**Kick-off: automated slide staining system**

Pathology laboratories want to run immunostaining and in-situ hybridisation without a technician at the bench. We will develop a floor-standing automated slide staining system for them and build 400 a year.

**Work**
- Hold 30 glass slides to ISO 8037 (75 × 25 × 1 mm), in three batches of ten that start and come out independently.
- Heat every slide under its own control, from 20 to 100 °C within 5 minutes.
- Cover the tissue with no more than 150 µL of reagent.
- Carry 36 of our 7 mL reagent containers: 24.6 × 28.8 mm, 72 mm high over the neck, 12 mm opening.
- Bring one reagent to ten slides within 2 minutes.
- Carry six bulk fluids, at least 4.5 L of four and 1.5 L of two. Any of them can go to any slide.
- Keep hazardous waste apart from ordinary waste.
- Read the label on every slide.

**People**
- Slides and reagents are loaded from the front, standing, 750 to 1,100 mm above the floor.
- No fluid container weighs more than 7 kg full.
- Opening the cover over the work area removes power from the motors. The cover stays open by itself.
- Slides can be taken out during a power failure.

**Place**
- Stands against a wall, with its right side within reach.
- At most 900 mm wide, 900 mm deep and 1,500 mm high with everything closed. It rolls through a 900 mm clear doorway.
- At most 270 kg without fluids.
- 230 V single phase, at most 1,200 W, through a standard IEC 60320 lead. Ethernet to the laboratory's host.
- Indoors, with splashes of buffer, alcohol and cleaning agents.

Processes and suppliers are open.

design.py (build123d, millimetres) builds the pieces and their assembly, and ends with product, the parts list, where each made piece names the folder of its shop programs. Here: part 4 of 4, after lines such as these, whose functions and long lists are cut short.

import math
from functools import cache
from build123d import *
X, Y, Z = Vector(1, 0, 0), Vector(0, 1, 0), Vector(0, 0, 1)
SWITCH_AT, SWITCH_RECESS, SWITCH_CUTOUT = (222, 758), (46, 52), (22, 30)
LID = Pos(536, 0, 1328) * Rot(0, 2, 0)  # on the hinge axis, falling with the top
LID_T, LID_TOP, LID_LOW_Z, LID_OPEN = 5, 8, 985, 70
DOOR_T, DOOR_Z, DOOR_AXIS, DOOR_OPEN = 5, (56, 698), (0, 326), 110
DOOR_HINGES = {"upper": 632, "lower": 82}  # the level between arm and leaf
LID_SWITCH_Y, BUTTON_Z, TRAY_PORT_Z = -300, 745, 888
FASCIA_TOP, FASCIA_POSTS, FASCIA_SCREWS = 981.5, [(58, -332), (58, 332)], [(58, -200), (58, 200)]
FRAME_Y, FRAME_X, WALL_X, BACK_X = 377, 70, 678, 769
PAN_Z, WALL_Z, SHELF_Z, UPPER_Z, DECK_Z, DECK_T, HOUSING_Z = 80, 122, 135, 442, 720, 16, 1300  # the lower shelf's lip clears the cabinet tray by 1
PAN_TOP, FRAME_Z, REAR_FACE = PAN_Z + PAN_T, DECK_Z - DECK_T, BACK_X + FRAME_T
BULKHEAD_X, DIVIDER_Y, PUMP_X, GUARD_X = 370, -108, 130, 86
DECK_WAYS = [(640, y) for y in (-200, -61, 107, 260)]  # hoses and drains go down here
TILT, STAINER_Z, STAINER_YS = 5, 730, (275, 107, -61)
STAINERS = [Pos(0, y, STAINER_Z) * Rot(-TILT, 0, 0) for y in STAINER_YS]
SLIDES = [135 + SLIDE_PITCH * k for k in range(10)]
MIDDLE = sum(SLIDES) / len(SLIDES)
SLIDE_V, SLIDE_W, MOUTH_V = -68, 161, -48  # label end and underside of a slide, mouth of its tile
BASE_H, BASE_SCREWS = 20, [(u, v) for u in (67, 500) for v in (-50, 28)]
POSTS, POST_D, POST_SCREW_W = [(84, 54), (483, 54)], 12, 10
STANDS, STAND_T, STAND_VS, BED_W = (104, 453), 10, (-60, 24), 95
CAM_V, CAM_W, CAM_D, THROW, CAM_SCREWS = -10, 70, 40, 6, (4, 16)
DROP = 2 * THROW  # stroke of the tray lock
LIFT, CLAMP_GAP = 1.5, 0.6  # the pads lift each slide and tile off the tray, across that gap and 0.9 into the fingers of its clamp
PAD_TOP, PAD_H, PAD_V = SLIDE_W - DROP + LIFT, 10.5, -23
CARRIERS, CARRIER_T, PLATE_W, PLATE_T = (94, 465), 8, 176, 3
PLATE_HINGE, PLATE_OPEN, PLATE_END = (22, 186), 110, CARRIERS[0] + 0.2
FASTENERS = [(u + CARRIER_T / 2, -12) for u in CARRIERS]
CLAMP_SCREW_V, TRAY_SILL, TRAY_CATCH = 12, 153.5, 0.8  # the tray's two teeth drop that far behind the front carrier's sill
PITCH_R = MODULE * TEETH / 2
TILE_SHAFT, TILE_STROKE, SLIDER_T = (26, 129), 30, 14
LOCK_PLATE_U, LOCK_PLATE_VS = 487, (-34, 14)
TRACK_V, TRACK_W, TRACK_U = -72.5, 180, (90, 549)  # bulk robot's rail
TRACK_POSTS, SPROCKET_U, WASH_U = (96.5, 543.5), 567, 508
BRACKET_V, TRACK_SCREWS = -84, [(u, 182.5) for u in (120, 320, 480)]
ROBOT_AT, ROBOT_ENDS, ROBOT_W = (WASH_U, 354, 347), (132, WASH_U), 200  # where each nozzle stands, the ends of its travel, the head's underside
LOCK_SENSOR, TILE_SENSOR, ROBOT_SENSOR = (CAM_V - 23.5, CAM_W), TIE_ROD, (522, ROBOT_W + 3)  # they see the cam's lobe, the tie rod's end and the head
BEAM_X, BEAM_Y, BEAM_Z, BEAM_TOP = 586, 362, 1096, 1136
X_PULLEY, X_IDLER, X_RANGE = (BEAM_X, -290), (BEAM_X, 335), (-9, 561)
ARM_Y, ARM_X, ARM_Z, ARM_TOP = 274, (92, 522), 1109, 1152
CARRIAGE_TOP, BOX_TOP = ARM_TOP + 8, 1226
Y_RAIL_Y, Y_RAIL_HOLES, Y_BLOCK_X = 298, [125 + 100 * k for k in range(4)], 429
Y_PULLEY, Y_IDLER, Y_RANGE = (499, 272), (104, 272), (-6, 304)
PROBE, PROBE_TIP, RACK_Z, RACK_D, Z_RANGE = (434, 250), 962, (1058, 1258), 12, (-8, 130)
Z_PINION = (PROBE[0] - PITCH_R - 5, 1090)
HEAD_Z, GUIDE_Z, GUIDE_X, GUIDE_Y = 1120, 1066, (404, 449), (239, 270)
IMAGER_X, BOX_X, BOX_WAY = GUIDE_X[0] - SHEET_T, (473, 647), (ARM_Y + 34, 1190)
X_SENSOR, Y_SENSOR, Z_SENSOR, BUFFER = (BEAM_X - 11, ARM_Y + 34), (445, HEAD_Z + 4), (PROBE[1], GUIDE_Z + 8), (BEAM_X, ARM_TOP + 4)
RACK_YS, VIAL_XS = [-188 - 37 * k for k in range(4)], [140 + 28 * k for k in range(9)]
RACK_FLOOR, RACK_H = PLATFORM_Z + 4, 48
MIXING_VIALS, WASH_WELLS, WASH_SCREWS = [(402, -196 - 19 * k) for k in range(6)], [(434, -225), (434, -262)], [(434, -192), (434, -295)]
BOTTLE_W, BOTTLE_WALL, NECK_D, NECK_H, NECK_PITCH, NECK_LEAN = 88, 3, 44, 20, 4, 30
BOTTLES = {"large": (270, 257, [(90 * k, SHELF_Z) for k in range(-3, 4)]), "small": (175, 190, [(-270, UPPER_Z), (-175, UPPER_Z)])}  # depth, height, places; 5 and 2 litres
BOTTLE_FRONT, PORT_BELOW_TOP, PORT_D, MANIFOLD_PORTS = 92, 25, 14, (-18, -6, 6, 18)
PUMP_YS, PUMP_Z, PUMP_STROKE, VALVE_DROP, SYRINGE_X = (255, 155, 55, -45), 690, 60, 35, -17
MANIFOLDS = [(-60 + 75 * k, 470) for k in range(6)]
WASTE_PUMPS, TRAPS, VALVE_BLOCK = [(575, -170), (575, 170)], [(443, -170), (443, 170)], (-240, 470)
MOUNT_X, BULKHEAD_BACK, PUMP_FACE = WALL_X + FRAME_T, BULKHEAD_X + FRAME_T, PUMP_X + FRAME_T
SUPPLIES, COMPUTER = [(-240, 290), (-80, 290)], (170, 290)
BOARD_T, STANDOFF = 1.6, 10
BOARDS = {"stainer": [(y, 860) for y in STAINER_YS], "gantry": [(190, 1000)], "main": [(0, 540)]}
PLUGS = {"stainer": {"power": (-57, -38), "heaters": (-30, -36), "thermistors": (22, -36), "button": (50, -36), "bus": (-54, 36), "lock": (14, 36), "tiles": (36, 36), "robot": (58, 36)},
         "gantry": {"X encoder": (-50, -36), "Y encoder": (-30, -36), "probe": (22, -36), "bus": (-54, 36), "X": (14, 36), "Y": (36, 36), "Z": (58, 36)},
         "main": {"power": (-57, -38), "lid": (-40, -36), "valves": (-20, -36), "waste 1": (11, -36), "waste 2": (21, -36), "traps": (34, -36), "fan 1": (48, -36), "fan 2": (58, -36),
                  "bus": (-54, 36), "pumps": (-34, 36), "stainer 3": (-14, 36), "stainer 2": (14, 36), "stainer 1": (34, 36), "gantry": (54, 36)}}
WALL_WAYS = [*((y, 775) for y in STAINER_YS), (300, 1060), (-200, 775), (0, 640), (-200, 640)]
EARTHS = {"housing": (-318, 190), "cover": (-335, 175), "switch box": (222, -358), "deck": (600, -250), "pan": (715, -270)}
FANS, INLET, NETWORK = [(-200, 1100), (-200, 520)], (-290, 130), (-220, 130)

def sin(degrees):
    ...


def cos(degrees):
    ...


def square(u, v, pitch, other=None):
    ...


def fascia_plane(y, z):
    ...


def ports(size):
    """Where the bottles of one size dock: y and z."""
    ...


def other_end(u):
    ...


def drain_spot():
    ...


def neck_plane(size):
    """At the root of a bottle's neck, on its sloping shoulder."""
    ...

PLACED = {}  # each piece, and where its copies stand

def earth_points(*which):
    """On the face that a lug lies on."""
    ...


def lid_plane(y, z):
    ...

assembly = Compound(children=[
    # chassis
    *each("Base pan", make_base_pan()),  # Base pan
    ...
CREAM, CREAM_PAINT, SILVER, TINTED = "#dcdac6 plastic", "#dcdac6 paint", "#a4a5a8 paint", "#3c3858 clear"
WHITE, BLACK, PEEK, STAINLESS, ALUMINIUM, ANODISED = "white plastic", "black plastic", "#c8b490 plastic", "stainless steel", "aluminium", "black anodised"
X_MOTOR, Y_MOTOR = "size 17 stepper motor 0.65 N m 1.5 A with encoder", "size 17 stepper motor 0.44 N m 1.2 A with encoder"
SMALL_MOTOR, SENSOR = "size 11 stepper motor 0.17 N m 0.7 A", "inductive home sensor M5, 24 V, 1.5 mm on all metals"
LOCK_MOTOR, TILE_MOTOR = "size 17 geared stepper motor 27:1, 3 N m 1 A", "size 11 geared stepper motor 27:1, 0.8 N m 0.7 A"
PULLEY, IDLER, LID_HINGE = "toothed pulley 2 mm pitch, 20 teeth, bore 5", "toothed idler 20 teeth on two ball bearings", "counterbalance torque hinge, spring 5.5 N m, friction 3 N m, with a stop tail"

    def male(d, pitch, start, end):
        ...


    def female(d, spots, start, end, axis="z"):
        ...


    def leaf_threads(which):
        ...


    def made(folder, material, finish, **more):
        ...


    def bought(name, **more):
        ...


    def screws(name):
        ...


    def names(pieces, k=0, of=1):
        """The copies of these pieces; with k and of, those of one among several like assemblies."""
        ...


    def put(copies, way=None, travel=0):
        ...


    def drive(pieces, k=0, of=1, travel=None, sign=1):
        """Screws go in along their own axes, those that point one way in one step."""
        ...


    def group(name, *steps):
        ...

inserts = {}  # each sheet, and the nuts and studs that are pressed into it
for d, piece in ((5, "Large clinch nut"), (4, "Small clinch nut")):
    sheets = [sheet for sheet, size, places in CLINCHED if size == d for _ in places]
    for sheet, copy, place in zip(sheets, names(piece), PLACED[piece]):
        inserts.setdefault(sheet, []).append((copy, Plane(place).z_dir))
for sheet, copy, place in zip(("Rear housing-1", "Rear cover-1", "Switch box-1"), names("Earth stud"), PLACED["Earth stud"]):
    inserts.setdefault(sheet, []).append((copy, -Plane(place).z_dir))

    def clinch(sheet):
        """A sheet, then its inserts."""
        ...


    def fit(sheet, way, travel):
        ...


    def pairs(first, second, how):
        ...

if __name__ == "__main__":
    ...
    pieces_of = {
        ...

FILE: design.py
        "Tile shaft": made("tile_shaft", "stainless steel 303", STAINLESS),
        "Tile bush": bought("flanged polymer bush 5 x 7 x 8", finish=BLACK, material="acetal (POM)"),
        "Tile pinion": made("tile_pinion", "brass C360", "brass"),
        "Pinion set screw": screws("ISO4026 M3x4"),
        "Tile motor": bought(TILE_MOTOR, finish="black paint", grams=160, threads=female(3, [(-10, 0), (10, 0)], 0, -6)),
        "Tile rotor": bought(TILE_MOTOR, finish=STAINLESS, grams=35),
        "Tile motor screw": screws("ISO7380 M3x12"),
        "Lock sensor": bought(SENSOR, finish=STAINLESS, grams=3, threads=male(5, 0.8, 0, -25)),
        "Tile sensor": bought(SENSOR, finish=STAINLESS, grams=3, threads=male(5, 0.8, 0, -25)),
        "Slide tray": made("slide_tray", "PPS-GF40", "dark grey plastic"),
        "Slide": bought("microscope slide 75 x 25 x 1, ISO 8037", finish="clear", material="glass"),
        "Cover tile": made("cover_tile", "PC", "clear"),
        "Rail bracket": made("rail_bracket", "stainless steel 304", STAINLESS),
        "Rail bracket screw": screws("ISO7380 M4x10"),
        "Bulk rail": made("bulk_rail", "aluminium 6063-T6", ANODISED),
        "Bulk rail screw": screws("ISO7380 M3x8"),
        "Rail housing": made("rail_housing", "acetal (POM)", BLACK),
        "Stop post": made("stop_post", "stainless steel 303", STAINLESS),
        "Front post screw": screws("ISO4762 M3x25"),
        "Rear post screw": screws("ISO4762 M3x30"),
        "Chain idler": bought("acetal chain idler, 11 mm pitch circle", finish=WHITE, material="acetal (POM)"),
        "Chain sprocket": bought("acetal sprocket, 11 mm pitch circle, D bore 5", finish=WHITE, material="acetal (POM)"),
        "Drive chain": bought("miniature acetal link chain, endless", finish=BLACK, material="acetal (POM)"),
        "Robot motor": bought(SMALL_MOTOR, finish="black paint", grams=160, threads=female(2.5, square(0, 0, 23), 0, -6)),
        "Robot rotor": bought(SMALL_MOTOR, finish=STAINLESS, grams=35),
        "Robot motor screw": screws("ISO4762 M2.5x30"),
        "Robot sensor": bought(SENSOR, finish=STAINLESS, grams=3, threads=male(5, 0.8, 0, -25)),
        "Sensor nut": bought("ISO4035 M5"),
        "Wash cup": made("wash_cup", "PP", WHITE),
        "Cup screw": screws("ISO4762 M3x25"),
        "Hose barb": bought("PP hose barb M6 with a sealing lip", finish=WHITE, material="PP", threads=male(6, 1, 8, 0)),
        "Robot plate": made("robot_plate", "aluminium 6061-T6", ALUMINIUM),
        "Track roller": bought("sealed bevel-edged track roller 19 mm, eccentric stud M3", finish=STAINLESS, grams=7, threads=male(3, 0.5, 0, 5)),
        "Nozzle": bought("PEEK dispensing nozzle 1.6 mm, M6", finish=PEEK, threads=male(6, 1, 0, -6)),
        "Robot cover": made("robot_cover", "ABS", "light grey plastic"),
        "Robot cover screw": screws("ISO7380 M3x16"),
        "Platform post": made("platform_post", "aluminium 6061-T6", ALUMINIUM),
        "Post foot screw": screws("ISO7380 M5x25"),
        "Platform": made("platform", "aluminium 6063-T6", ALUMINIUM),
        "Platform screw": screws("ISO7380 M5x12"),
        "Wash block": made("wash_block", "PP", WHITE),
        "Wash block spacer": bought("spacer 5.3 x 10 x 7", finish=STAINLESS),
        "Wash block screw": screws("ISO4762 M5x22"),
        "Rack catch": screws("ISO7380 M4x6"),
        "Mixing vial": bought("polypropylene vial 2 mL, 11 x 38", finish="clear", material="PP"),
        "Reagent rack": made("reagent_rack", "PP", "dark grey plastic"),
        "Reagent container": bought("filled reagent container 7 mL", finish=WHITE, grams=20, prop=True),
        "Upright": made("upright", "aluminium 5052-H32", ALUMINIUM),
        "Upright screw": screws("ISO4762 M6x20"),
        "X beam": made("x_beam", "aluminium 6063-T6", ALUMINIUM),
        "Beam screw": screws("ISO4762 M6x20"),
        "Beam nut": bought("ISO7040 M6"),
        "End plate": made("end_plate", "aluminium 6061-T6", ALUMINIUM),
        "End plate screw": screws("ISO7380 M4x16"),
        "Buffer": bought("rubber buffer 12 x 25, stud M4", finish="black rubber", threads=male(4, 0.7, 0, -5)),
        "X sensor": bought(SENSOR, finish=STAINLESS, grams=3, threads=male(5, 0.8, 0, -25)),
        "X rail": bought("preloaded miniature ball guide 15 x 700", finish=STAINLESS, grams=740),
        "X block": bought("preloaded miniature ball guide 15 x 700", finish=STAINLESS, grams=92, threads=female(3, square(0, 0, 25), 16, 11.5)),
        "X rail screw": screws("ISO4762 M3x10"),
        "X motor": bought(X_MOTOR, finish="black paint", grams=460, threads=female(3, square(0, 0, 31), 0, -6)),
        "X rotor": bought(X_MOTOR, finish=STAINLESS, grams=120),
        "X motor screw": screws("ISO4762 M3x12"),
        "X pulley": bought(PULLEY, finish=ALUMINIUM, material="aluminium 6061-T6", threads=female(3, [(0, 4)], 8, 2.5, "x")),
        "X pulley screw": screws("ISO4026 M3x4"),
        "X idler": bought(IDLER, finish=ALUMINIUM, material="aluminium 6061-T6"),
        "X idler screw": screws("ISO4762 M5x32"),
        "X belt": bought("toothed belt 2 mm pitch, 6 x 1290", finish="black rubber", material="rubber CR"),
        "Carriage": made("carriage", "aluminium 6061-T6", ALUMINIUM),
        "X block screw": screws("ISO4762 M3x12"),
        "Belt clamp": made("belt_clamp", "aluminium 6061-T6", ALUMINIUM),
        "Belt clamp screw": screws("ISO4762 M3x16"),
        "X belt screw": screws("ISO4026 M3x4"),
        "Root box": made("root_box", "aluminium 5052-H32", "black paint"),
        "Root box screw": screws("ISO7380 M3x8"),
        "Y arm": made("y_arm", "aluminium 6063-T6", ANODISED),
        "Arm screw": screws("ISO4762 M5x14"),
        "Arm stop screw": screws("ISO4762 M5x20"),
        "Arm cap": made("arm_cap", "aluminium 5052-H32", ANODISED),
        "Arm cap screw": screws("ISO7380 M3x10"),
        "Y sensor": bought(SENSOR, finish=STAINLESS, grams=3, threads=male(5, 0.8, 0, -25)),
        "Gantry sensor nut": bought("ISO4035 M5"),
        "Y rail": bought("preloaded miniature ball guide 12 x 362", finish=STAINLESS, grams=235),
        "Y block": bought("preloaded miniature ball guide 12 x 362", finish=STAINLESS, grams=54, threads=female(3, square(0, 0, 20), 13, 8.5)),
        "Y rail screw": screws("ISO4762 M3x8"),
        "Y motor": bought(Y_MOTOR, finish="black paint", grams=330, threads=female(3, square(0, 0, 31), 0, -6)),
        "Y rotor": bought(Y_MOTOR, finish=STAINLESS, grams=90),
        "Y motor screw": screws("ISO4762 M3x18"),
        "Y pulley": bought(PULLEY, finish=ALUMINIUM, material="aluminium 6061-T6", threads=female(3, [(0, 4)], 8, 2.5, "x")),
        "Y pulley screw": screws("ISO4026 M3x4"),
        "Y idler": bought(IDLER, finish=ALUMINIUM, material="aluminium 6061-T6"),
        "Y idler screw": screws("ISO7380 M5x25"),
        "Idler nut": bought("ISO7040 M5"),
        "Y belt": bought("toothed belt 2 mm pitch, 6 x 830", finish="black rubber", material="rubber CR"),
        "Head plate": made("head_plate", "aluminium 6061-T6", ANODISED),
        "Y block screw": screws("ISO4762 M3x16"),
        "Y belt screw": screws("ISO4026 M3x4"),
        "Rack guide": made("rack_guide", "acetal (POM)", BLACK),
        "Guide screw": screws("ISO4762 M3x16"),
        "Z sensor": bought(SENSOR, finish=STAINLESS, grams=3, threads=male(5, 0.8, 0, -25)),
        "Rack plunger": bought("spring plunger M4 x 9 with a plastic ball, 8 N", finish=STAINLESS, threads=male(4, 0.7, 0, -8.2)),
        "Z motor": bought(SMALL_MOTOR, finish="black paint", grams=160, threads=female(2.5, square(0, 0, 23), 0, -6)),
        "Z rotor": bought(SMALL_MOTOR, finish=STAINLESS, grams=35),
        "Z motor screw": screws("ISO4762 M2.5x35"),
        "Z pinion": made("tile_pinion", "brass C360", "brass"),
        "Z pinion screw": screws("ISO4026 M3x4"),
        "Probe rack": made("probe_rack", "aluminium 6061-T6", ALUMINIUM),
        "Probe fitting": bought("insulating PEEK collet fitting for 2 mm tube, M5", finish=PEEK, threads=male(5, 0.8, 0, -7)),
        "Probe": made("probe", "stainless steel 316", STAINLESS),
        "Imager plate": made("imager_plate", "aluminium 5052-H32", ANODISED),
        "Imager plate screw": screws("ISO7380 M3x8"),
        "Imager": bought("label imager with lamp, 5 V 2 W, USB", finish=BLACK, grams=70, threads=female(3, [(-10, 0), (10, 0)], 0, 8)),
        "Imager screw": screws("ISO7380 M3x8"),
        "Right lower trim": made("right_lower_trim", "ABS", SILVER),
        "Right upper trim": made("right_upper_trim", "ABS", SILVER),
        "Right top rail": made("right_top_rail", "ABS", SILVER),
        "Right band": made("right_band", "ABS", SILVER),
        "Right panel": made("right_panel", "ABS", CREAM),
        "Left lower trim": made("left_lower_trim", "ABS", SILVER),
        "Left upper trim": made("left_upper_trim", "ABS", SILVER),
        "Left top rail": made("left_top_rail", "ABS", SILVER),
        "Left band": made("left_band", "ABS", SILVER),
        "Left panel": made("left_panel", "ABS", CREAM),
        "Window": made("window", "acrylic", TINTED),
        "Trim screw": bought("thread-forming screw 2.9 x 9.5 with a captive washer 12", finish=STAINLESS, threads=male(2.9, -1.1, 0, -8.5)),
        "Panel screw": screws("ISO7380 M5x12"),
        "Hinge bracket": made("hinge_bracket", "steel DC01", CREAM_PAINT),
        "Bracket screw": screws("ISO7380 M5x10"),
        "Top cover": made("top_cover", "ABS", CREAM),
        "Top cover screw": screws("ISO7380 M4x10"),
        "Hinge foot": bought(LID_HINGE, finish="black paint", grams=190),
        "Hinge leaf": bought(LID_HINGE, finish="black paint", grams=75),
        "Hinge screw": screws("ISO7380 M5x14"),
        "Lid": made("lid", "acrylic", TINTED),
        "Lid rail": made("lid_rail", "aluminium 6063-T6", CREAM_PAINT),
        "Lid screw": screws("ISO7380 M4x14"),
        "Lid handle": made("lid_handle", "ABS", CREAM),
        "Lid magnet": bought("coded magnet of the lid switch", finish=BLACK),
        "Lid switch": bought("coded magnetic safety switch 24 V, two contacts, on within 8 mm", finish=BLACK, threads=female(3, [(0, -11), (0, 11)], 0, 8)),
        "Lid switch screw": screws("ISO7380 M3x10"),
        "Fascia": made("fascia", "ABS", CREAM),
        "Fascia post": made("fascia_post", "aluminium 6061-T6", ALUMINIUM),
        "Fascia screw": screws("ISO7380 M4x10"),
        "Fascia foot screw": screws("ISO7380 M5x30"),
        "Fascia top screw": screws("ISO7380 M5x12"),
        "Tray button": bought("lit push button 16 mm, 24 V", finish="#40a060 plastic", threads=male(16, 1, 0, -14)),
        "Button nut": bought("panel nut M16 x 1", finish=BLACK, threads=female(16, [(0, 0)], 0, 3)),
        "Door catch": bought("double magnetic door catch, 20 N a side", finish=BLACK),
        "Catch screw": screws("ISO7380 M4x20"),
        "Right door": made("right_door", "acrylic", TINTED),
        "Left door": made("left_door", "acrylic", TINTED),
        "Door strike": bought("self-adhesive strike plate of the door catch", finish="zinc steel"),
        "Upper hinge arm": bought("offset door hinge with a stop at 110 deg, upper", finish="black paint", grams=45),
        "Upper hinge leaf": bought("offset door hinge with a stop at 110 deg, upper", finish=STAINLESS, grams=55, threads=leaf_threads("upper")),
        "Lower hinge arm": bought("offset door hinge, lower", finish="black paint", grams=45),
        "Lower hinge leaf": bought("offset door hinge, lower", finish=STAINLESS, grams=55, threads=leaf_threads("lower")),
        "Door screw": screws("ISO7380 M4x12"),
        "Hinge arm screw": screws("ISO7380 M4x14"),
    }

    bodies = {
        "frame": [],
        "arm": names("X block, Carriage, X block screw, Belt clamp, Belt clamp screw, X belt screw, Root box, Box grommet, Root box screw, Y arm, Arm screw, Arm stop screw, Arm cap, Arm cap screw, Y sensor, "
                     "Y rail, Y rail screw, Y motor, Y motor screw, Y idler, Y idler screw, Y belt") + ["Gantry sensor nut-2", "Idler nut-2"],
        "head": names("Y block, Head plate, Y block screw, Y belt screw, Rack guide, Guide screw, Z sensor, Rack plunger, Z motor, Z motor screw, Imager plate, Imager plate screw, Imager, Imager screw") + ["Gantry sensor nut-3"],
        "probe": names("Probe rack, Probe fitting, Probe"),
        "X rotor": names("X rotor, X pulley, X pulley screw"),
        "Y rotor": names("Y rotor, Y pulley, Y pulley screw"),
        "Z rotor": names("Z rotor, Z pinion, Z pinion screw"),
        "lid": names("Lid, Lid rail, Lid screw, Lid handle, Lid magnet, Hinge leaf"),
    }
    PER_MM = 180 / (math.pi * PITCH_R)  # degrees of a pinion
    joints = [
        {"name": "gantry X", "type": "slide", "on": "frame", "moves": "arm", "at": [BEAM_X, ARM_Y, BEAM_TOP + 8], "axis": -Y, "range": X_RANGE},
        {"name": "gantry Y", "type": "slide", "on": "arm", "moves": "head", "at": [Y_BLOCK_X, Y_RAIL_Y, ARM_TOP - 12], "axis": -X, "range": Y_RANGE},
        {"name": "probe Z", "type": "slide", "on": "head", "moves": "probe", "at": [*PROBE, Z_PINION[1]], "axis": -Z, "range": Z_RANGE, "after": {"gantry X": PROBE[1] - WASH_WELLS[0][1]}},
        {"name": "X rotor", "type": "hinge", "on": "frame", "moves": "X rotor", "at": [*X_PULLEY, BEAM_Z], "axis": Z},
        {"name": "Y rotor", "type": "hinge", "on": "arm", "moves": "Y rotor", "at": [*Y_PULLEY, CARRIAGE_TOP], "axis": Z},
        {"name": "Z rotor", "type": "hinge", "on": "head", "moves": "Z rotor", "at": [Z_PINION[0], GUIDE_Y[1], Z_PINION[1]], "axis": Y},
        {"name": "lid", "type": "hinge", "on": "frame", "moves": "lid", "at": LID.position, "axis": Y, "range": [0, LID_OPEN], "holds_by": ["Hinge foot-1", "Hinge leaf-1"]},
    ]
    stops = [{"joint": "gantry X", "at": X_RANGE[0], "between": ["Root box-1", "Buffer-1"]}, {"joint": "gantry X", "at": X_RANGE[1], "between": ["Root box-1", "Buffer-2"]},
             {"joint": "gantry Y", "at": Y_RANGE[0], "between": ["Y block-1", "Arm stop screw-1"]}, {"joint": "gantry Y", "at": Y_RANGE[1], "between": ["Head plate-1", "Arm cap-1"]},
             {"joint": "probe Z", "at": Z_RANGE[0], "between": ["Probe fitting-1", "Rack guide-1"]}, {"joint": "probe Z", "at": Z_RANGE[1], "between": ["Probe fitting-2", "Head plate-1"]},
             {"joint": "lid", "at": LID_OPEN, "between": ["Hinge leaf-1", "Top cover-1"]}]
    couples = [{"follows": "X rotor", "drive": "gantry X", "between": ["Belt clamp-1", "X pulley-1"], "belt": "X belt-1"},
               {"follows": "Y rotor", "drive": "gantry Y", "between": ["Head plate-1", "Y pulley-1"], "belt": "Y belt-1"},
               {"follows": "Z rotor", "drive": "probe Z", "ratio": PER_MM, "between": ["Z pinion-1", "Probe rack-1"]}]
    drives = [{"joint": "gantry X", "by": ["X motor-1", "X rotor-1"], "rated": 50, "peak": 95, "speed": 500},
              {"joint": "gantry Y", "by": ["Y motor-1", "Y rotor-1"], "rated": 34, "peak": 65, "speed": 500},
              {"joint": "probe Z", "by": ["Z motor-1", "Z rotor-1"], "rated": 9, "peak": 18, "speed": 250}]
    followers, springs, stainer_steps, tray_steps = [], [], [], []
    joins = [*[[copy, sheet, "press"] for sheet, pressed in inserts.items() for copy, _ in pressed], ["Switch boot-1", "Mains switch-1", "press"],
             *pairs(names("Standoff"), ["Rear housing-1"], "press"), *pairs(names("Cam bush"), names("Stand"), "press"),
             *pairs(names("Tile bush"), names("Front carrier"), "press"), *pairs(names("Chain sprocket"), names("Robot rotor"), "press"), *pairs(names("Heater foil"), names("Heater pad"), "glue"),
             *[[tray, rail, how] for rail, tray, how in pairs(names("Tray rail"), names("Slide tray"), "rests")], *pairs(names("Bottle socket"), names("Large bottle, Small bottle"), "snap"),
             *pairs(names("Reagent container"), names("Reagent rack"), "rests"), *pairs(names("Reagent rack"), ["Platform-1"], "rests"), *pairs(names("Mixing vial"), ["Wash block-1"], "rests"),
             *pairs(names("Large bottle"), ["Lower shelf-1"], "rests"), *pairs(names("Small bottle"), ["Upper shelf-1"], "rests"), ["Cabinet tray-1", "Base pan-1", "rests"],
             *pairs(names("Probe fitting"), ["Probe-1"], "crimp"),  # their collets grip all round, but can be undone to change the probe
             ["Mains switch-1", "Switch box-1", "snap"], ["Mains inlet-1", "Rear cover-1", "snap"], ["Network socket-1", "Rear cover-1", "snap"],
             ["Lid handle-1", "Lid-1", "glue"], ["Lid magnet-1", "Lid-1", "glue"]]

    for k, stainer in enumerate(STAINERS):
        n, U, V, W = k + 1, X, Plane(stainer).y_dir, Plane(stainer).z_dir

        def own(pieces):
            return names(pieces, k, 3)

        def at(u, v, w):
            return (stainer * Pos(u, v, w)).position

        def fix(pieces, travel=None, sign=1):
            return drive(pieces, k, 3, travel, sign)
        wings = [f"front wing {n}", f"rear wing {n}"]
        bodies |= {
            f"cam {n}": own("Cam shaft, Release screw, Lock cam, Cam set screw, Hand wheel, Wheel set screw, Lock rotor"),
            f"clamp {n}": own("Front carrier, Rear carrier, Yoke, Yoke screw, Tray rail, Tray rail screw, Slide tray, Fastener stud, Tile bush, Tile motor, Tile motor screw, Tile sensor") + own("Sensor nut")[1:2],
            f"top plate {n}": own("Top plate, Pivot screw, Tile clamp, Clamp screw"),
            **{wing: [copy] for wing, copy in zip(wings, own("Fastener wing"))},
            f"slides {n}": own("Slide"),
            f"sliders {n}": own("Front slider, Rear slider, Tie rod, Tie rod nut, Tile bar, Bar screw"),
            f"tiles {n}": own("Cover tile"),
            f"tile shaft {n}": own("Tile shaft, Tile pinion, Pinion set screw, Tile rotor"),
            f"robot {n}": own("Robot plate, Track roller, Nozzle, Robot cover, Robot cover screw"),
            f"sprocket {n}": own("Robot rotor, Chain sprocket"),
        }
        travel = [ROBOT_AT[k] - end for end in ROBOT_ENDS[::-1]]
        joints += [
            {"name": f"lock cam {n}", "type": "hinge", "on": "frame", "moves": f"cam {n}", "at": at(MIDDLE, CAM_V, CAM_W), "axis": U, "range": [0, 180]},
            {"name": f"tray lock {n}", "type": "slide", "on": "frame", "moves": f"clamp {n}", "at": at(*POSTS[0], 110), "axis": -W, "range": [0, DROP]},
            {"name": f"tile slide {n}", "type": "slide", "on": f"clamp {n}", "moves": f"sliders {n}", "at": at(MIDDLE, 6, 142), "axis": V, "range": [0, TILE_STROKE]},
            {"name": f"slide lift {n}", "type": "slide", "on": f"clamp {n}", "moves": f"slides {n}", "at": at(MIDDLE, PAD_V, SLIDE_W), "axis": W, "range": [0, LIFT]},
            {"name": f"tile lift {n}", "type": "slide", "on": f"sliders {n}", "moves": f"tiles {n}", "at": at(MIDDLE, PAD_V, SLIDE_W + 1), "axis": W, "range": [0, LIFT]},
            *({"name": wing, "type": "hinge", "on": f"clamp {n}", "moves": wing, "at": at(*spot, PLATE_W), "axis": W, "range": [0, 90], "holds_by": [stud, copy]}
              for wing, spot, stud, copy in zip(wings, FASTENERS, own("Fastener stud"), own("Fastener wing"))),
            {"name": f"top plate {n}", "type": "hinge", "on": f"clamp {n}", "moves": f"top plate {n}", "at": at(MIDDLE, *PLATE_HINGE), "axis": -U, "range": [0, PLATE_OPEN], "holds_by": "hand",
             "after": {**dict.fromkeys(wings, 90), f"bulk robot {n}": travel[0], "gantry X": PROBE[1] - WASH_WELLS[0][1]}},
            {"name": f"tile shaft {n}", "type": "hinge", "on": f"clamp {n}", "moves": f"tile shaft {n}", "at": at(MIDDLE, *TILE_SHAFT), "axis": U},
            {"name": f"bulk robot {n}", "type": "slide", "on": "frame", "moves": f"robot {n}", "at": at(ROBOT_AT[k], TRACK_V, ROBOT_W - 4.5), "axis": -U, "range": travel},
            {"name": f"sprocket {n}", "type": "hinge", "on": "frame", "moves": f"sprocket {n}", "at": at(SPROCKET_U, TRACK_V, TRACK_W), "axis": W},
        ]
        stops += [{"joint": f"bulk robot {n}", "at": end, "between": [f"Robot plate-{n}", post]} for end, post in zip(travel, own("Stop post")[::-1])]
        stops += [{"joint": f"tile slide {n}", "at": end, "between": [f"Front slider-{n}", f"Front carrier-{n}"]} for end in (0, TILE_STROKE)]
        stops += [{"joint": f"top plate {n}", "at": end, "between": own("Top plate, Front carrier")} for end in (0, PLATE_OPEN)]
        couples += [{"follows": f"tile shaft {n}", "drive": f"tile slide {n}", "ratio": -PER_MM, "between": [own("Tile pinion")[0], f"Front slider-{n}"]},
                    {"follows": f"sprocket {n}", "drive": f"bulk robot {n}", "between": [f"Robot plate-{n}", f"Chain sprocket-{n}"], "belt": f"Drive chain-{n}"}]
        followers += [{"joint": f"tray lock {n}", "between": [f"Front carrier-{n}", own("Lock cam")[0]], "toward": -1},
                      {"joint": f"slide lift {n}", "between": [own("Slide")[0], own("Heater pad")[0]], "toward": -1},
                      {"joint": f"tile lift {n}", "between": [own("Cover tile")[0], own("Slide")[0]], "toward": -1}]
        springs += [{"copy": copy, "from": ["frame", at(*post, BASE_H)], "to": [f"clamp {n}", at(*post, BASE_H + 30)]} for copy, post in zip(own("Lift spring"), POSTS)]
        drives += [{"joint": f"lock cam {n}", "by": own("Lock motor, Lock rotor"), "rated": 2, "peak": 3, "speed": 75},
                   {"joint": f"tile slide {n}", "by": own("Tile motor, Tile rotor"), "rated": 44, "peak": 85, "speed": 15},
                   {"joint": f"bulk robot {n}", "by": own("Robot motor, Robot rotor"), "rated": 15, "peak": 30, "speed": 150}]
        front, rear = own("Front carrier, Rear carrier")
        stainer_steps += [
            group(f"pads {n}", put(own("Heater bed")), put(own("Bed gasket"), -W, 20), put(own("Drip tray"), -W, 20), fix("Drain fitting", 20), fix("Drain nut", 20), put(own("Bed plate"), -W, 20), put(own("Heater foil"), W, 20), put(own("Heater pad"), W, 20), fix("Pad screw")),
            group(f"tile drive {n}", put([rear]), put(own("Tile motor, Tile rotor"), U, 40), fix("Tile motor screw"), put(own("Tile sensor"), U, 30), put(own("Sensor nut")[1:2], U, 25), put(own("Tile pinion")[1:], -U, 30),
                  put(own("Rear slider"), -U, 40), put(own("Tile shaft"), -U, 30), put(own("Tile pinion")[:1], -U, 60), put(own("Tie rod"), -U, 20),
                  put(own("Tie rod nut")[1:], -U, 360), put(own("Tie rod nut")[:1], -U, 25), put(own("Front slider"), -U, 60), put(own("Tray rail"), -U, 30),
                  put([front], -U, 40), put(own("Tile bush"), -U, 20), fix("Tray rail screw"), fix("Pinion set screw", 10), put(own("Tile bar"), W, 30), fix("Bar screw"),
                  put(own("Yoke"), V, 40), fix("Yoke screw")),
            group(f"clamps {n}", put(own("Top plate")), put(own("Tile clamp"), -W, 20), fix("Clamp screw")),
            group(f"lock drive {n}", put(own("Lock plate")), put(own("Lock sensor"), U, 30), put(own("Sensor nut")[:1], U, 25), put(own("Lock motor, Lock rotor"), U, 40), fix("Lock motor screw")),
            group(f"robot head {n}", put(own("Robot plate")), put(own("Track roller"), -W, 20), put(own("Nozzle"), W, 30), put(own("Robot cover"), W, 20), fix("Robot cover screw")),
            group(f"bulk robot {n}", put(own("Bulk rail")), put(f"@robot head {n}", U, 500), put(own("Rail housing"), U, 30), put(own("Robot motor, Robot rotor"), -W, 40), fix("Robot motor screw"),
                  put(own("Chain sprocket"), W, 25), put(own("Chain idler"), W, 25), put(own("Stop post"), W, 30), fix("Front post screw, Rear post screw"), {"put": own("Drive chain"), "in_place": "threaded"},
                  put(own("Wash cup"), -W, 20), fix("Cup screw"), put([f"Hose barb-{n}"], -W, 12), put(own("Rail bracket"), -V, 20), fix("Bulk rail screw"), put(own("Robot sensor"), -V, 30), put(own("Sensor nut")[2:], -V, 30)),
            group(f"stainer {n}", put(own("Stainer base")), put(own("Guide post"), W, 30), fix("Post set screw", 10), put(own("Stand"), W, 30), fix("Stand screw"), fix("Cam bush", 12), put(f"@pads {n}", W, 120), fix("Bed screw"),
                  put(own("Lift spring"), W, 180), put(f"@tile drive {n}", W, 180), put(own("Cam shaft"), -U, 440), put(own("Lock cam")[:1], -U, 60), put(own("Lock cam")[1:], U, 50),
                  put(own("Hand wheel"), -U, 40), fix("Release screw"), put(f"@lock drive {n}", U, 60), fix("Lock plate screw"), fix("Wheel set screw, Cam set screw", 40),
                  put(f"@clamps {n}", W, 40), fix("Pivot screw", 36), put(own("Fastener stud, Fastener wing"), W, 16), put(f"@bulk robot {n}", W, 200), fix("Rail bracket screw")),
            put(own("Wedge"), Z, 40), put(f"@stainer {n}", W, 260),
            {"put": own("Base screw")[:2], "path": [[0, 0, -45], [-120, 0, 0]]}, {"put": own("Base screw")[2:], "path": [[0, 0, -100], [0, -750, 0]]},
        ]
        tray_steps += [group(f"loaded tray {n}", put(own("Slide tray")), put(own("Slide"), W, 20), put(own("Cover tile"), W, 20)),
                       {"put": [f"@loaded tray {n}"], "path": [W * (TRAY_CATCH + 0.1), U * -480]}]

    for k, y in enumerate(PUMP_YS):
        n, spot = k + 1, [PUMP_FACE + SYRINGE_X, y, PUMP_Z - VALVE_DROP]
        bodies |= {f"plunger {n}": [f"Pump plunger-{n}"], f"valve {n}": [f"Valve rotor-{n}"]}
        joints += [{"name": f"syringe {n}", "type": "slide", "on": "frame", "moves": f"plunger {n}", "at": [*spot[:2], spot[2] - 100], "axis": -Z, "range": [0, PUMP_STROKE]},
                   {"name": f"valve {n}", "type": "hinge", "on": "frame", "moves": f"valve {n}", "at": spot, "axis": X, "range": [-180, 180]}]
        drives += [{"joint": f"syringe {n}", "by": [f"Pump body-{n}", f"Pump plunger-{n}"], "rated": 100, "peak": 150, "speed": 30},
                   {"joint": f"valve {n}", "by": [f"Pump body-{n}", f"Valve rotor-{n}"], "rated": 0.3, "peak": 0.5, "speed": 500}]

    for k, cap in enumerate(names("Bottle cap")):
        bodies[f"cap {k + 1}"] = [cap]
        joints += [{"name": f"cap {k + 1}", "type": "screw", "on": "frame", "moves": f"cap {k + 1}", "at": PLACED["Bottle cap"][k].position, "axis": neck_plane("large").z_dir,
                    "pitch": NECK_PITCH, "range": [0, 4 * 360], "comes_out": True}]

    side_steps, door_steps = [], []
    for k, (side, hand) in enumerate(((-1, "Right"), (1, "Left"))):
        door, trims = f"{hand.lower()} door", [f"{hand} {trim}-1" for trim in ("lower trim", "upper trim", "top rail", "band")]
        bodies[door] = [f"{hand} door-1", *names("Door strike, Upper hinge leaf, Lower hinge leaf, Door screw", k, 2)]
        joints += [{"name": door, "type": "hinge", "on": "frame", "moves": door, "at": [DOOR_AXIS[0], side * DOOR_AXIS[1], DOOR_HINGES["upper"]], "axis": Z * -side, "range": [0, DOOR_OPEN], "holds_by": "hand"}]
        stops += [{"joint": door, "at": DOOR_OPEN, "between": names("Upper hinge leaf, Upper hinge arm", k, 2)}]
        joins += [[f"Door strike-{k + 1}", f"{hand} door-1", "glue"], *[[f"Window-{k + 1}", trim, "glue"] for trim in trims[1:]]]
        side_steps += [group(f"{hand} side", put([f"{hand} panel-1"]), put(trims, Y * side, 60), drive("Trim screw", k, 2, 12), put([f"Window-{k + 1}"], Y * -side, 60)),
                       put(f"@{hand} side", Y * side, 80), *drive("Panel screw", k, 2)]
        door_steps += [group(door, put([f"{hand} door-1"]), put(names("Upper hinge arm, Upper hinge leaf, Lower hinge arm, Lower hinge leaf", k, 2), Y * side, 50), drive("Door screw", k, 2), put([f"Door strike-{k + 1}"], X, 20)),
                       put(f"@{door}", -X, 100), {"put": names("Hinge arm screw", k, 2), "path": [[-14, 0, 0], [0, side * 90, 0]]}]

    order = group(
        "all",
        put("Base pan"), put("Castor", -Z, 30), drive("Castor nut", travel=25), put(["Earth lug-5"], Z, 15), put(["Earth screw-2"], Z, 15), fit("Right frame-1", -Y, 80),
        group("pumps", clinch("Pump panel-1"), put("Hose grommet", X, 40), put("Pump body, Syringe barrel, Pump plunger, Valve rotor", X, 60), drive("Pump screw")),
        group("lower shelf", clinch("Lower shelf-1")),
        group("cabinet", clinch("Bulkhead-1"), drive("Short dock, Long dock", travel=30), drive("Dock nut", travel=25), put("Manifold, Waste valves", X, 30), drive("Manifold screw"), drive("Gallery plug, Tube fitting", travel=9),
              fit("Divider-1", -X, 40), fit("Upper shelf-1", -Z, 30), put("@pumps", -X, 200), fit("Pump guard-1", -X, 60), drive("Divider screw")),
        {"put": ["@lower shelf"], "path": [[0, 0, 15], [0, 760, 0]]}, put("@cabinet", Y, 780), drive("Right frame screw"), fit("Left frame-1", Y, 80), drive("Left frame screw"), put("Waste pump, Waste trap", Z, 650), drive("Waste pump screw"),
        group("housing", clinch("Rear housing-1"), put(["Earth lug-1"], X, 15), put(["Earth nut-1"], X, 15), put("Wall grommet", X, 100), drive("Standoff", travel=15, sign=-1), put("Power supply, Computer", X, 120), drive("Supply screw"), put("Stainer board, Gantry board, Main board", X, 100), drive("Board screw")),
        put("@housing", X, 120), drive("Housing screw", travel=110),
        group("deck", put("Deck"), put("Platform post", Z, 20), drive("Post foot screw"), fit("Switch box-1", Z, 20), drive("Switch box screw"), put("Mains switch, Switch rocker", -Y, 40),
              put("Switch boot", Y, 20), put(["Earth lug-3", "Earth lug-4"], Z, 15), put(["Earth nut-3", "Earth screw-1"], Z, 15)),
        put("@deck", Z, 600), drive("Deck screw"), put("Upright", Z, 40),
        [{"put": names("Upright screw")[k::2], "path": [[0, 0, 25], [0, 80 - 160 * k, 0], [0, 0, 400]]} for k in (0, 1)], stainer_steps,
        group("platform", put("Platform"), drive("Rack catch"), put("Wash block spacer", Z, 10), put("Wash block", Z, 30), drive("Wash block screw"), put(names("Hose barb")[3:], -Z, 25), put("Mixing vial", Z, 45)), put("@platform", Z, 100), drive("Platform screw"),
        group("Z drive", put("Z motor, Z rotor"), put("Z pinion", -Y, 30), drive("Z pinion screw", travel=10)),
        group("head", put("Rack guide"), put("Probe rack", Z, 220), put("Z sensor, Rack plunger", X, 30), put(["Gantry sensor nut-3"], X, 25), put("Head plate", Z, 150), drive("Guide screw"), drive("Y belt screw", travel=8),
              put("Imager plate", -X, 20), drive("Imager plate screw"), put("Imager", -Z, 60), drive("Imager screw")),
        group("Y drive", put("Y motor, Y rotor"), put("Y pulley", -Z, 30), drive("Y pulley screw", travel=10)),
        group("arm", put("Y arm"), put("Y rail, Y block", -Z, 50), {**put("Y rail screw", -Z, 11), "aside": {"Y block-1": X * -60}}, put("Y idler", -Z, 50), drive("Y idler screw"), put(["Idler nut-2"], Z, 10), put("Carriage", Z, 20), drive("Arm screw, Arm stop screw"), put("@Y drive", Z, 50), drive("Y motor screw"),
              {"put": ["Y belt-1"], "in_place": "wound"}, put("@head", -Z, 170), drive("Y block screw"), put("@Z drive", Y, 70), drive("Z motor screw"), drive("Probe fitting", travel=20), put("Probe", Z, 330), put("Arm cap", -X, 20), drive("Arm cap screw"), put("Y sensor", Y, 30), put(["Gantry sensor nut-2"], Y, 25),
              put("Belt clamp", -Z, 20), drive("Belt clamp screw"), drive("X belt screw", travel=8)),
        group("X drive", put("X motor, X rotor"), put("X pulley", Z, 30), drive("X pulley screw", travel=10)),
        group("beam", put("X beam"), put("X rail, X block", Z, 30), drive("X rail screw"), put("@X drive", -Z, 50), drive("X motor screw"), put("X idler", Z, 50), drive("X idler screw"), put(["Idler nut-1"], -Z, 10), {"put": ["X belt-1"], "in_place": "wound"},
              put("End plate", Z, 90), drive("End plate screw"), drive("Buffer", travel=10), put("X sensor", -Z, 30), put(["Gantry sensor nut-1"], -Z, 15)),
        put("@beam", Z, 300), drive("Beam screw"), [{"put": names("Beam nut")[k::2], "path": [[0, 0, -100], [0, 80 - 160 * k, 0], [-150, 0, 0]]} for k in (0, 1)],
        put("@arm", Z, 380), drive("X block screw"), group("root box", put("Root box"), put("Box grommet", -X, 15)), put("@root box", Z, 90), drive("Root box screw"),
        group("rear cover", clinch("Rear cover-1"), put(["Earth lug-2"], -X, 15), put(["Earth nut-2"], -X, 15), put("Fan", -X, 30), drive("Fan screw"), put("Mains inlet, Network socket", X, 60), put("Rear peg", X, 20), drive("Peg screw")),
        put("@rear cover", X, 80), drive("Rear screw"), fit("Hinge bracket-1", -X, 40), fit("Hinge bracket-2", -X, 40), drive("Bracket screw"), put("Top cover", Z, 60), drive("Top cover screw"),
        group("fascia", put("Fascia"), drive("Tray button", travel=30), drive("Button nut", travel=25, sign=-1), put("Lid switch", Z, 30), drive("Lid switch screw")),
        put("Fascia post", -X, 60), put("@fascia", -X, 90), drive("Fascia screw, Fascia foot screw, Fascia top screw"), put("Door catch", -X, 70), drive("Catch screw"),
        put("Cabinet tray", -X, 390),
        [step for n, bottle in enumerate(names("Large bottle, Small bottle")) for cap in [f"Bottle cap-{n + 1}"]
         for step in (group(bottle[:-2] + f" {n + 1}", put([bottle]), put([f"Bottle socket-{n + 1}"], X, 20), {**put([cap], neck_plane("large").z_dir, 20), "lead": NECK_PITCH, "at": PLACED["Bottle cap"][n].position}), put(f"@{bottle[:-2]} {n + 1}", -X, 390))],
        door_steps, side_steps, tray_steps,
        [step for k, rack in enumerate(names("Reagent rack")) for step in (group(f"rack {k + 1}", put([rack]), put(names("Reagent container", k, 4), Z, 60)), {"put": [f"@rack {k + 1}"], "path": [[0, 0, 4], [-400, 0, 0]]})],
        group("lid", put("Lid"), put("Lid rail", Z, 20), put("Hinge foot, Hinge leaf", -Z, 30), drive("Lid screw"), put("Lid handle", -lid_plane(0, LID_LOW_Z).y_dir, 30), put("Lid magnet", X, 20)),
        put("@lid", Z, 380), drive("Hinge screw"),
    )["steps"]

    # Rails
    #   230 V, 5.2 A: fused inlet, both poles of the rocker, then both supplies. Earth: inlet to the housing's stud, on to rear cover, pan, deck, switch box and supplies.
    #   24 V, 20 A from supply 1: computer 1 A, main board 12 A (fans, waste pumps and valves, gantry logic, and VM).
    #   24 V, 20 A from supply 2: three stainer boards, 6.5 A each, for 30 heaters of 15 W with their thermal fuses.
    #   VM, 24 V, 10 A fuse: from the main board's relay, which the lid switch feeds, over the six-core bus cables to every motor driver and syringe pump.
    #   Waste pumps, 24 V, 2.5 A, 5 A slow fuse: from the same relay, whose contacts are rated at 16 A.
    #   5 V, 0.5 A: a converter on each board.
    # Drivers and inputs, each by the cable that leaves the plug of its name
    #   Gantry board: X, Y and Z motors on a 2.2 A driver each, their home sensors on the same plugs; X and Y encoders; probe level. The imager goes to the computer.
    #   Stainer boards: lock, tile and robot motors on a 2.2 A driver each, with their home sensors; ten heaters on a transistor each; ten thermistors; tray button.
    #   Main board: lid switch, two fans, two waste pumps, three waste valves, two float switches; the syringe pumps have their own drivers and hang on the bus.
    # Cable ties, plugs and hose tees are not drawn, nor the sensors for trays, racks and bottle levels
    LEAD, HOSE, EARTH, MAINS = "black rubber", "clear plastic hose", "green plastic", "grey rubber"
    cables = []

    def lay(d, finish, *stations):
        """A station is a point, or a point and its direction; a body's name holds for those after it."""
        body, points = "frame", []
        for station in stations:
            if isinstance(station, str):
                body = station
            else:
                point, way = station if isinstance(station, tuple) and len(station) == 2 else (station, None)
                points.append((body, Vector(point), way))
        between = [(points[min(k + 1, len(points) - 1)][1] - p).normalized() + (p - points[k - 1][1]).normalized() if 0 < k < len(points) - 1 else None for k, (_, p, _) in enumerate(points)]
        cables.append({"d": d, "finish": finish, "through": [[body, p, Vector(way or mean).normalized()] for (body, p, way), mean in zip(points, between)]})

    def plug(kind, name, k=0, way=X):
        (y, z), (u, v) = BOARDS[kind][k], PLUGS[kind][name]
        return Vector(WALL_X + STANDOFF + BOARD_T + 1, y + u, z + v), way

    def wall(way, slot, direction=-X):
        """One of the ten places in a way through the housing's wall."""
        return Vector(WALL_X + 1.5, way[0] + 14 * cos(36 * slot), way[1] + 14 * sin(36 * slot)), direction

    def deck(way, slot, direction=Z):
        return Vector(way[0] + 12 * cos(60 * slot), way[1] + 12 * sin(60 * slot), DECK_Z - DECK_T / 2), direction

    GANTRY_WAY, RIGHT_WAY, PUMP_WAY, WASTE_WAY = WALL_WAYS[3:]
    (sy1, sz), (sy2, _), (cy, cz), (iy, iz), (ex, ey) = *SUPPLIES, COMPUTER, INLET, EARTHS["deck"]
    unit_x, loom_x, switch = MOUNT_X + 20, 735, Vector(SWITCH_AT[0], 24 - FRAME_Y, SWITCH_AT[1])
    # mains and earth
    lay(6, MAINS, ((REAR_FACE - 50, iy - 12, iz), -X), (700, -335, 175), ((700, -340, 680), Z), (725, -260, 765), wall(RIGHT_WAY, 5), (600, -275, 740), ((420, -322, 735), -X), (260, -305, 750), (switch + Vector(5, 18, 0), -Y), (switch + X * 5, -Y))
    lay(6, MAINS, (switch - X * 5, Y), (switch + Vector(-5, 18, 0), Y), (255, -292, 738), ((420, -313, 727), X), (600, -265, 732), wall(RIGHT_WAY, 6, X), (720, -255, 745), ((712, -328, 660), -Z), ((735, -322, 200), -Z), ((738, -290, 160), Y), (722, -250, 152), (704, -232, 144), ((unit_x, sy1 + 20, sz - 125), Z))
    lay(6, MAINS, ((unit_x, sy1 + 40, sz - 125), -Z), ((unit_x, (sy1 + sy2) / 2 + 10, sz - 160), Y), ((unit_x, sy2 - 20, sz - 125), Z))
    lay(3, EARTH, ((REAR_FACE - 50, iy + 10, iz), -X), (697, -305, 150), ((MOUNT_X + 3, EARTHS["housing"][0], EARTHS["housing"][1] - 14), Z))
    lay(3, EARTH, ((MOUNT_X + 3, EARTHS["housing"][0], EARTHS["housing"][1] + 14), Z), ((690, -318, 660), Z), (705, -240, 748), wall(RIGHT_WAY, 7), (612, -222, 735), ((ex, ey + 14, DECK_Z + 3), -Y))

    def barrel(which, side):
        return (earth_points(which)[0] * Pos(0, 14 * side, 3)).position
    lay(3, EARTH, (barrel("housing", 1), Z), (715, -345, 235), (752, -340, 225), (barrel("cover", -1), -Z))
    lay(3, EARTH, (barrel("housing", -1), -Z), (694, -316, 135), (708, -308, 100), (barrel("pan", -1), Y))
    lay(3, EARTH, (barrel("deck", -1), -Y), (560, -296, 728), ((420, -328, 748), -X), (255, -322, 780), (barrel("switch box", 1), -Y))
    # low voltage and data in the housing
    lay(6, LEAD, ((unit_x, sy1 + 40, sz + 125), Z), (715, -130, 465), (722, -70, 495), plug("main", "power", way=-X))
    lay(4, LEAD, ((unit_x, sy1 + 20, sz + 125), Z), ((725, -120, 445), Y), ((725, 60, 445), Y), ((unit_x, cy - 50, cz + 110), -Z))
    lay(4, LEAD, ((unit_x, cy - 20, cz + 110), Z), (745, 90, 500), (735, -35, 572), plug("main", "bus", way=-X))
    lay(5, MAINS, ((unit_x, cy - 40, cz - 110), -Z), ((unit_x + 15, 40, 112), -Y), ((705, -170, 112), -Y), ((REAR_FACE - 30, *NETWORK), X))
    for k, (y, z) in enumerate(FANS):
        lay(3, LEAD, plug("main", f"fan {k + 1}"), (725, 20, 500 + 40 * (1 - k)), (752, -105, z - 70 + 60 * k), ((BACK_X - 12, y + 60, z), -Y))
    lay(5, LEAD, plug("main", "gantry"), (loom_x, 70, 620), ((loom_x, 150, 960), Z), (725, 140, 1025), plug("gantry", "bus", way=-X))
    lay(3, LEAD, plug("main", "lid"), (725, -60, 530), (728, -150, 700), (712, -185, 765), wall(RIGHT_WAY, 4), (600, -285, 750), ((420, -332, 790), -X), ((130, -330, 790), -X), ((78, -322, 880), Z),
        ((76, LID_SWITCH_Y, FASCIA_TOP - 8), Z), ((FRAME_X, LID_SWITCH_Y, FASCIA_TOP + 6), -X))
    # cabinet
    backs = [Vector(PUMP_FACE + 115, y, PUMP_Z - 85) for y in PUMP_YS]
    lay(5, LEAD, plug("main", "pumps"), (720, -20, 610), wall(PUMP_WAY, 0), ((BULKHEAD_X, -45, backs[3].Z - 20), -X), (backs[3] - Z * 20, -X))
    for near, far in zip(backs[::-1], backs[-2::-1]):
        lay(5, LEAD, (near, X), ((near + far) / 2 + Vector(40, 0, -10), Y), (far - Z * 20, -X))
    lay(4, LEAD, plug("main", "valves"), (730, -60, 540), (715, -175, 625), wall(WASTE_WAY, 0), (470, -225, 570), ((BULKHEAD_BACK + 22, VALVE_BLOCK[0], VALVE_BLOCK[1] + 35), -X))
    for k, ((x, y), (tx, ty)) in enumerate(zip(WASTE_PUMPS, TRAPS)):
        way = (WASTE_WAY, PUMP_WAY)[k]
        lay(4, LEAD, plug("main", f"waste {k + 1}"), (738, -20 + 30 * k, 545), (718, way[0] + 15, 620), wall(way, 7), ((645, y, 480), -Z), ((x + 65, y, PAN_TOP + 89), -Z))
        lay(3, LEAD, plug("main", "traps"), (742, 5 + 30 * k, 550), (722, way[0] + 25, 625), wall(way, 8), (560, y + 20, 540), ((tx, ty + 25, PAN_TOP + 205), -Z))
    # gantry
    motor_end = Vector(X_PULLEY[0], X_PULLEY[1] + 21, BEAM_Z - 45)
    for slot, name, z in ((5, "X", 0), (6, "X encoder", -18)):
        lay(4, LEAD, plug("gantry", name), (728, 250, 1030 + z), wall(GANTRY_WAY, slot), ((620, 200, 1075 + z), -Y), ((600, -150, 1070 + z), -Y), (motor_end + Z * z, -Y))
    lay(2.5, LEAD, plug("gantry", "X"), (722, 270, 1055), wall(GANTRY_WAY, 0), ((610, 308, 1055), -X), ((*X_SENSOR, BEAM_Z - 7.8), Z))
    box_way = Vector(BOX_X[0], *BOX_WAY)

    def x_chain(x):
        return (600, 250, 1010), (x + 25, 90, 1022), ((x, 0, 1030), -Y), "arm", ((x, ARM_Y - 20, ARM_Z - 9), Y)

    def y_chain(y):
        return ((440, y, ARM_Z - 7), -X), ((296, y, ARM_Z - 7), -X), ((262, y, 1068), -Z), "head", ((395, y, 1035), X)
    to_arm, to_head = (*x_chain(515), ((495, 350, 1135), Z)), (*x_chain(500), *y_chain(334))
    for d, name, slot, z in ((6, "Y", 8, 1192), (3, "Y encoder", 7, 1208)):
        lay(d, LEAD, plug("gantry", name), (730, 258, 1030), wall(GANTRY_WAY, slot), *to_arm, (450, 335, 1183), (box_way, X), ((Y_PULLEY[0], Y_PULLEY[1] + 21, z), -Y))
    lay(2.5, LEAD, plug("gantry", "Y"), (724, 262, 1048), wall(GANTRY_WAY, 8), *x_chain(515), (475, 358, 1120), ((Y_SENSOR[0], ARM_Y + 63.2, Y_SENSOR[1]), -Y))
    lay(11, LEAD, plug("gantry", "Z"), (735, 285, 1060), wall(GANTRY_WAY, 2), *to_head, (432, 348, 1065), ((Z_PINION[0], GUIDE_Y[1] + 50, Z_PINION[1]), -Y))
    lay(2.5, LEAD, plug("gantry", "Z"), (725, 280, 1062), wall(GANTRY_WAY, 3), *to_head, (482, 285, 1062), ((PROBE[0] + 31.6, *Z_SENSOR), -X))
    lay(2, LEAD, plug("gantry", "probe"), (725, 250, 1000), wall(GANTRY_WAY, 9), *to_head, (462, 280, 1040), "probe", ((PROBE[0] + 1, PROBE[1], RACK_Z[0] - 14), -X))
    lay(4, LEAD, ((unit_x, cy + 50, cz + 110), Z), ((loom_x, 345, 700), Z), (725, 330, 1020), wall(GANTRY_WAY, 1), *to_head, ((428, 295, 1020), -Y))
    # staining assemblies
    for k, (stainer, y) in enumerate(zip(STAINERS, STAINER_YS)):
        n, way, V, W = k + 1, WALL_WAYS[k], Plane(stainer).y_dir, Plane(stainer).z_dir

        def at(u, v, w):
            return (stainer * Pos(u, v, w)).position

        def out(name, slot):
            start = plug("stainer", name, k)
            return start, ((718 + 3 * slot, (start[0].Y + y) / 2, min(start[0].Z, 850) - 22), -Z), wall(way, slot)
        lay(6, LEAD, ((unit_x, sy2 + 45 - 25 * k, sz + 125), Z), ((755, (sy2 + y) / 2 - 25, 560 + 20 * k), (0, (y - sy2) / 400, 1)), (735, y - 57, 790), plug("stainer", "power", k, -X))
        lay(5, LEAD, plug("main", f"stainer {n}"), (loom_x + 5, PLUGS["main"][f"stainer {n}"][0], 625), ((loom_x + 15, y - 70, 850), Z), plug("stainer", "bus", k, -X))
        foils = [at(u + 7, -44, PAD_TOP - 2.9) for u in SLIDES]
        # Two looms pass all ten foils inside the bed, one from each end.
        for name, slot, v, last in (("heaters", 5, 0, [(foils[-1] - W * 16, W), (foils[-1], W)]),
                                    ("thermistors", 6, 5, [(at(SLIDES[-1] - 10, -33, 112), -X), (at(SLIDES[1], -36, 108), -X), (foils[0] - W * 16, W), (foils[0], W)])):
            lay(3, LEAD, *out(name, slot), at(590, -60 + v, 85), (at(480, -72 + v, 104), -X), (at(458, -48, 107 + v), V), (at(other_end(125), -33 + v * 0.6, 112.5), -X), *last)
        for near, far in zip(foils[::-1], foils[-2::-1]):
            lay(1.5, LEAD, (near, -W), ((near + far) / 2 - W * 25, -X), (far, W))
        lay(4, LEAD, *out("lock", 8), (at(LOCK_PLATE_U + 83, CAM_V, CAM_W), -X))
        lay(2.5, LEAD, *out("lock", 7), at(580, -42, 75), (at(LOCK_PLATE_U + 24, *LOCK_SENSOR), -X))
        lay(4, LEAD, *out("tiles", 1), at(600, 24, 95), f"clamp {n}", (at(other_end(CARRIERS[0]) + 50, *TILE_SHAFT), -X))
        lay(2.5, LEAD, *out("tiles", 2), at(600, 20, 125), f"clamp {n}", (at(530, 24, 152), -X), (at(CARRIERS[1] + 25.5, *TILE_SENSOR), -X))
        lay(4, LEAD, *out("robot", 4), (at(SPROCKET_U + 14, TRACK_V, TRACK_W - 45), -X))
        lay(2.5, LEAD, *out("robot", 3), at(615, -70, 160), at(560, -122, 195), (at(ROBOT_SENSOR[0], BRACKET_V - 25, ROBOT_SENSOR[1]), V))
        lay(3, LEAD, *out("button", 9), at(600, -55, 15), (at(510, -72, -9), -X), (at(75, -72, -9), -X), (at(52, -35, 8), V), (fascia_plane(y, BUTTON_Z).offset(-22).origin, -X))
        # bulk hose, and the drains of drip tray and wash cup
        pump_y, down = PUMP_YS[k], DECK_WAYS[3 - k]
        lay(2.5, HOSE, ((PUMP_FACE + SYRINGE_X, pump_y + 19.5, PUMP_Z - VALVE_DROP), Y), ((PUMP_X, pump_y + 45, PUMP_Z - VALVE_DROP), X), ((BULKHEAD_X, pump_y + 45, 660), X), (580, down[1], 660), deck(down, 3),
            at(605, -45, 150), (at(540, -58, 222), -X), f"robot {n}", (at(ROBOT_AT[k] + 14, MOUTH_V, 222), -X), (at(ROBOT_AT[k], MOUTH_V, ROBOT_W + 14), -W))
        port = Vector(BULKHEAD_BACK + 16, VALVE_BLOCK[0] + 18 - 18 * k, VALVE_BLOCK[1])
        lay(6, HOSE, (at(*drain_spot(), BED_W - 11), -W), (at(428, 52, 55), -W), (at(455, 41, 27), X), (at(495, 34, 24), X), at(560, 35, 24), deck(down, 1, -Z), (590, down[1] - 60, 590), (port + X * 90 + Z * 15, -X), (port, -X))
        lay(6, HOSE, (at(WASH_U, MOUTH_V, TRACK_W - 33), -W), at(520, -52, 60), at(580, -35, 20), deck(down, 4, -Z), (580, down[1] - 70, 580), ((port + X * 90 + Z * 15), -X))
    # probe hose: through both chains, then over the rack
    pump_y, down = PUMP_YS[3], DECK_WAYS[3]
    lay(3.2, HOSE, ((PUMP_FACE + SYRINGE_X, pump_y + 19.5, PUMP_Z - VALVE_DROP), Y), ((PUMP_X, pump_y + 45, PUMP_Z - VALVE_DROP), X), ((BULKHEAD_X, pump_y + 45, 660), X), (590, 230, 650), deck(down, 5),
        ((655, 235, 900), Z), *x_chain(488), *y_chain(324), (460, 280, 1000), ((452, 222, 1080), Z), ((440, 218, 1240), Z), "probe", ((436, 234, RACK_Z[1] + 42), Y), ((*PROBE, RACK_Z[1] + 16), -Z))
    # each supply bottle to its manifold, and from there a line to every pump
    docks = ports("large") + ports("small")
    for j, ((y, z), dock) in enumerate(zip(MANIFOLDS, docks[7:] + docks[3:7])):
        x = BULKHEAD_BACK + 8
        lay(4, HOSE, ((BULKHEAD_X + 20, *dock), X), *([(x + 72 + 10 * j, (dock[0] + y) / 2, 480), ((x + 37, y - 20, z - 62), (-1, 1, 0))] if j < 2 else [((x + 42, (dock[0] + y) / 2, 400), Z)]), ((x, y, z - 22), Z))
        depth, _, ((_, floor), *_) = BOTTLES["small" if j < 2 else "large"]
        back = BOTTLE_FRONT + depth
        lay(4, HOSE, ((back - 16, *dock), -X), ((back - 45, dock[0], dock[1] - 40), -Z), ((back - 45, dock[0], floor + BOTTLE_WALL + 2), -Z))  # its dip tube
        for k, pump_y in enumerate(PUMP_YS):
            a, b = cos(60 * j), sin(60 * j)
            lay(2, HOSE, ((x, y + MANIFOLD_PORTS[-1 - k], z + 22), Z), ((x + 27 + 4 * j, (y + pump_y + 45) / 2, 570 + 5 * k), (0, (pump_y + 45 - y) / 120, 1)), ((BULKHEAD_X - 15, pump_y + 45 + 5 * a, 640 + 5 * b), -X),
                ((PUMP_X, pump_y + 45 + 5 * a, PUMP_Z - VALVE_DROP + 5 * b), -X), ((78, pump_y + 25 + 8 * a, PUMP_Z - VALVE_DROP + 10 * b), -Y), ((PUMP_FACE - 30, pump_y + 12.5 * a, PUMP_Z - VALVE_DROP + 12.5 * b), X))
    # waste: wash wells and valves to the traps, each trap through its pump to its bottles; the first is the hazardous one
    for k, ((x, y), (tx, ty), well) in enumerate(zip(WASTE_PUMPS, TRAPS, WASH_WELLS)):
        lid = PAN_TOP + 220
        lay(6, HOSE, ((*well, RACK_FLOOR - 6), -Z), ((500, well[1] + 10, 765), X), (600, -205, 760), deck(DECK_WAYS[0], 2 + 2 * k, -Z), (560, (ty - 200) / 2, 560), ((tx + 20, ty, lid), -Z))
        lay(8, HOSE, ((BULKHEAD_BACK + 8, VALVE_BLOCK[0] - 10 + 20 * k, VALVE_BLOCK[1] - 13), -Z), (BULKHEAD_BACK + 45, (ty - 240) / 2, 400), ((tx - 20, ty, lid), -Z))
        lay(8, HOSE, ((tx, ty - 58, PAN_TOP + 20), -Y), ((tx + 40, ty - 95, 170), Z), ((x - 60, y - 60, 275), (0.5, 1, 0)), ((x - 45, y - 20, PAN_TOP + 140), -Z))
        for dock in docks[:3][k:1 + 2 * k]:
            lay(8, HOSE, ((x - 45, y + 20, PAN_TOP + 140), Z), (490, (y + dock[0]) / 2, 345), ((BULKHEAD_X + 20, *dock), -X))


    def over(x, y):
        """The gantry's joints with the probe over that place."""
        return {"gantry X": PROBE[1] - y, "gantry Y": PROBE[0] - x}

    def all_three(joint, value):
        return {f"{joint} {n}": value for n in (1, 2, 3)}

    mouth = (STAINERS[1] * Pos(SLIDES[1], MOUTH_V, SLIDE_W - DROP)).position
    show = [{"move": {"lid": 60, "right door": 80, "left door": 80, **all_three("lock cam", 180)}, "seconds": 1.2},
            {"move": {**over(VIAL_XS[3], RACK_YS[3]), **all_three("tile slide", TILE_STROKE), **{f"bulk robot {k + 1}": u - SLIDES[0] for k, u in enumerate(ROBOT_AT)}, "valve 1": 90, "valve 2": 90, "valve 3": 90, "valve 4": 90}, "seconds": 1.3},
            {"move": {"probe Z": 115, **{f"bulk robot {k + 1}": u - SLIDES[5] for k, u in enumerate(ROBOT_AT)}}, "seconds": 0.6},
            {"move": {f"syringe {n}": 50 for n in (1, 2, 3, 4)}, "seconds": 0.6},
            {"move": {"probe Z": 0, **{f"bulk robot {k + 1}": u - SLIDES[9] for k, u in enumerate(ROBOT_AT)}}, "seconds": 0.6},
            {"move": {**over(mouth.X, mouth.Y), **all_three("tile slide", 0), "valve 1": 0, "valve 2": 0, "valve 3": 0, "valve 4": 0}, "seconds": 1},
            {"move": {"probe Z": PROBE_TIP - mouth.Z - 8, **{f"syringe {n}": 0 for n in (1, 2, 3, 4)}}, "seconds": 0.7},
            {"move": {"probe Z": 0}, "seconds": 0.4}]

    product = {
        "name": "Automated slide stainer", "yearly": 400,
        "pieces": pieces_of, "bodies": bodies, "joins": joins, "joints": joints, "stops": stops, "couples": couples, "followers": followers, "springs": springs,
        "drives": drives, "tools": [{"on": "Probe-1", "at": [*PROBE, PROBE_TIP], "payload_kg": 0.01}], "cables": cables, "order": order, "show": show,
        "spec": {"grams": 238000, "size": [806, 790, 1378], "volts": 230, "watts": 1200, "hot": dict.fromkeys(names("Heater foil"), 100),
                 "flows": [{"of": "water", "bar": 1, "in": [*PROBE, RACK_Z[1] + 15], "out": [*PROBE, PROBE_TIP + 1], "bore": 1},
                           {"of": "water", "bar": 1, "in": [BULKHEAD_BACK + 8, MANIFOLDS[0][0], MANIFOLDS[0][1] - 12], "out": [BULKHEAD_BACK + 8, MANIFOLDS[0][0] + 18, MANIFOLDS[0][1] + 12], "bore": 1.5}]},
    }
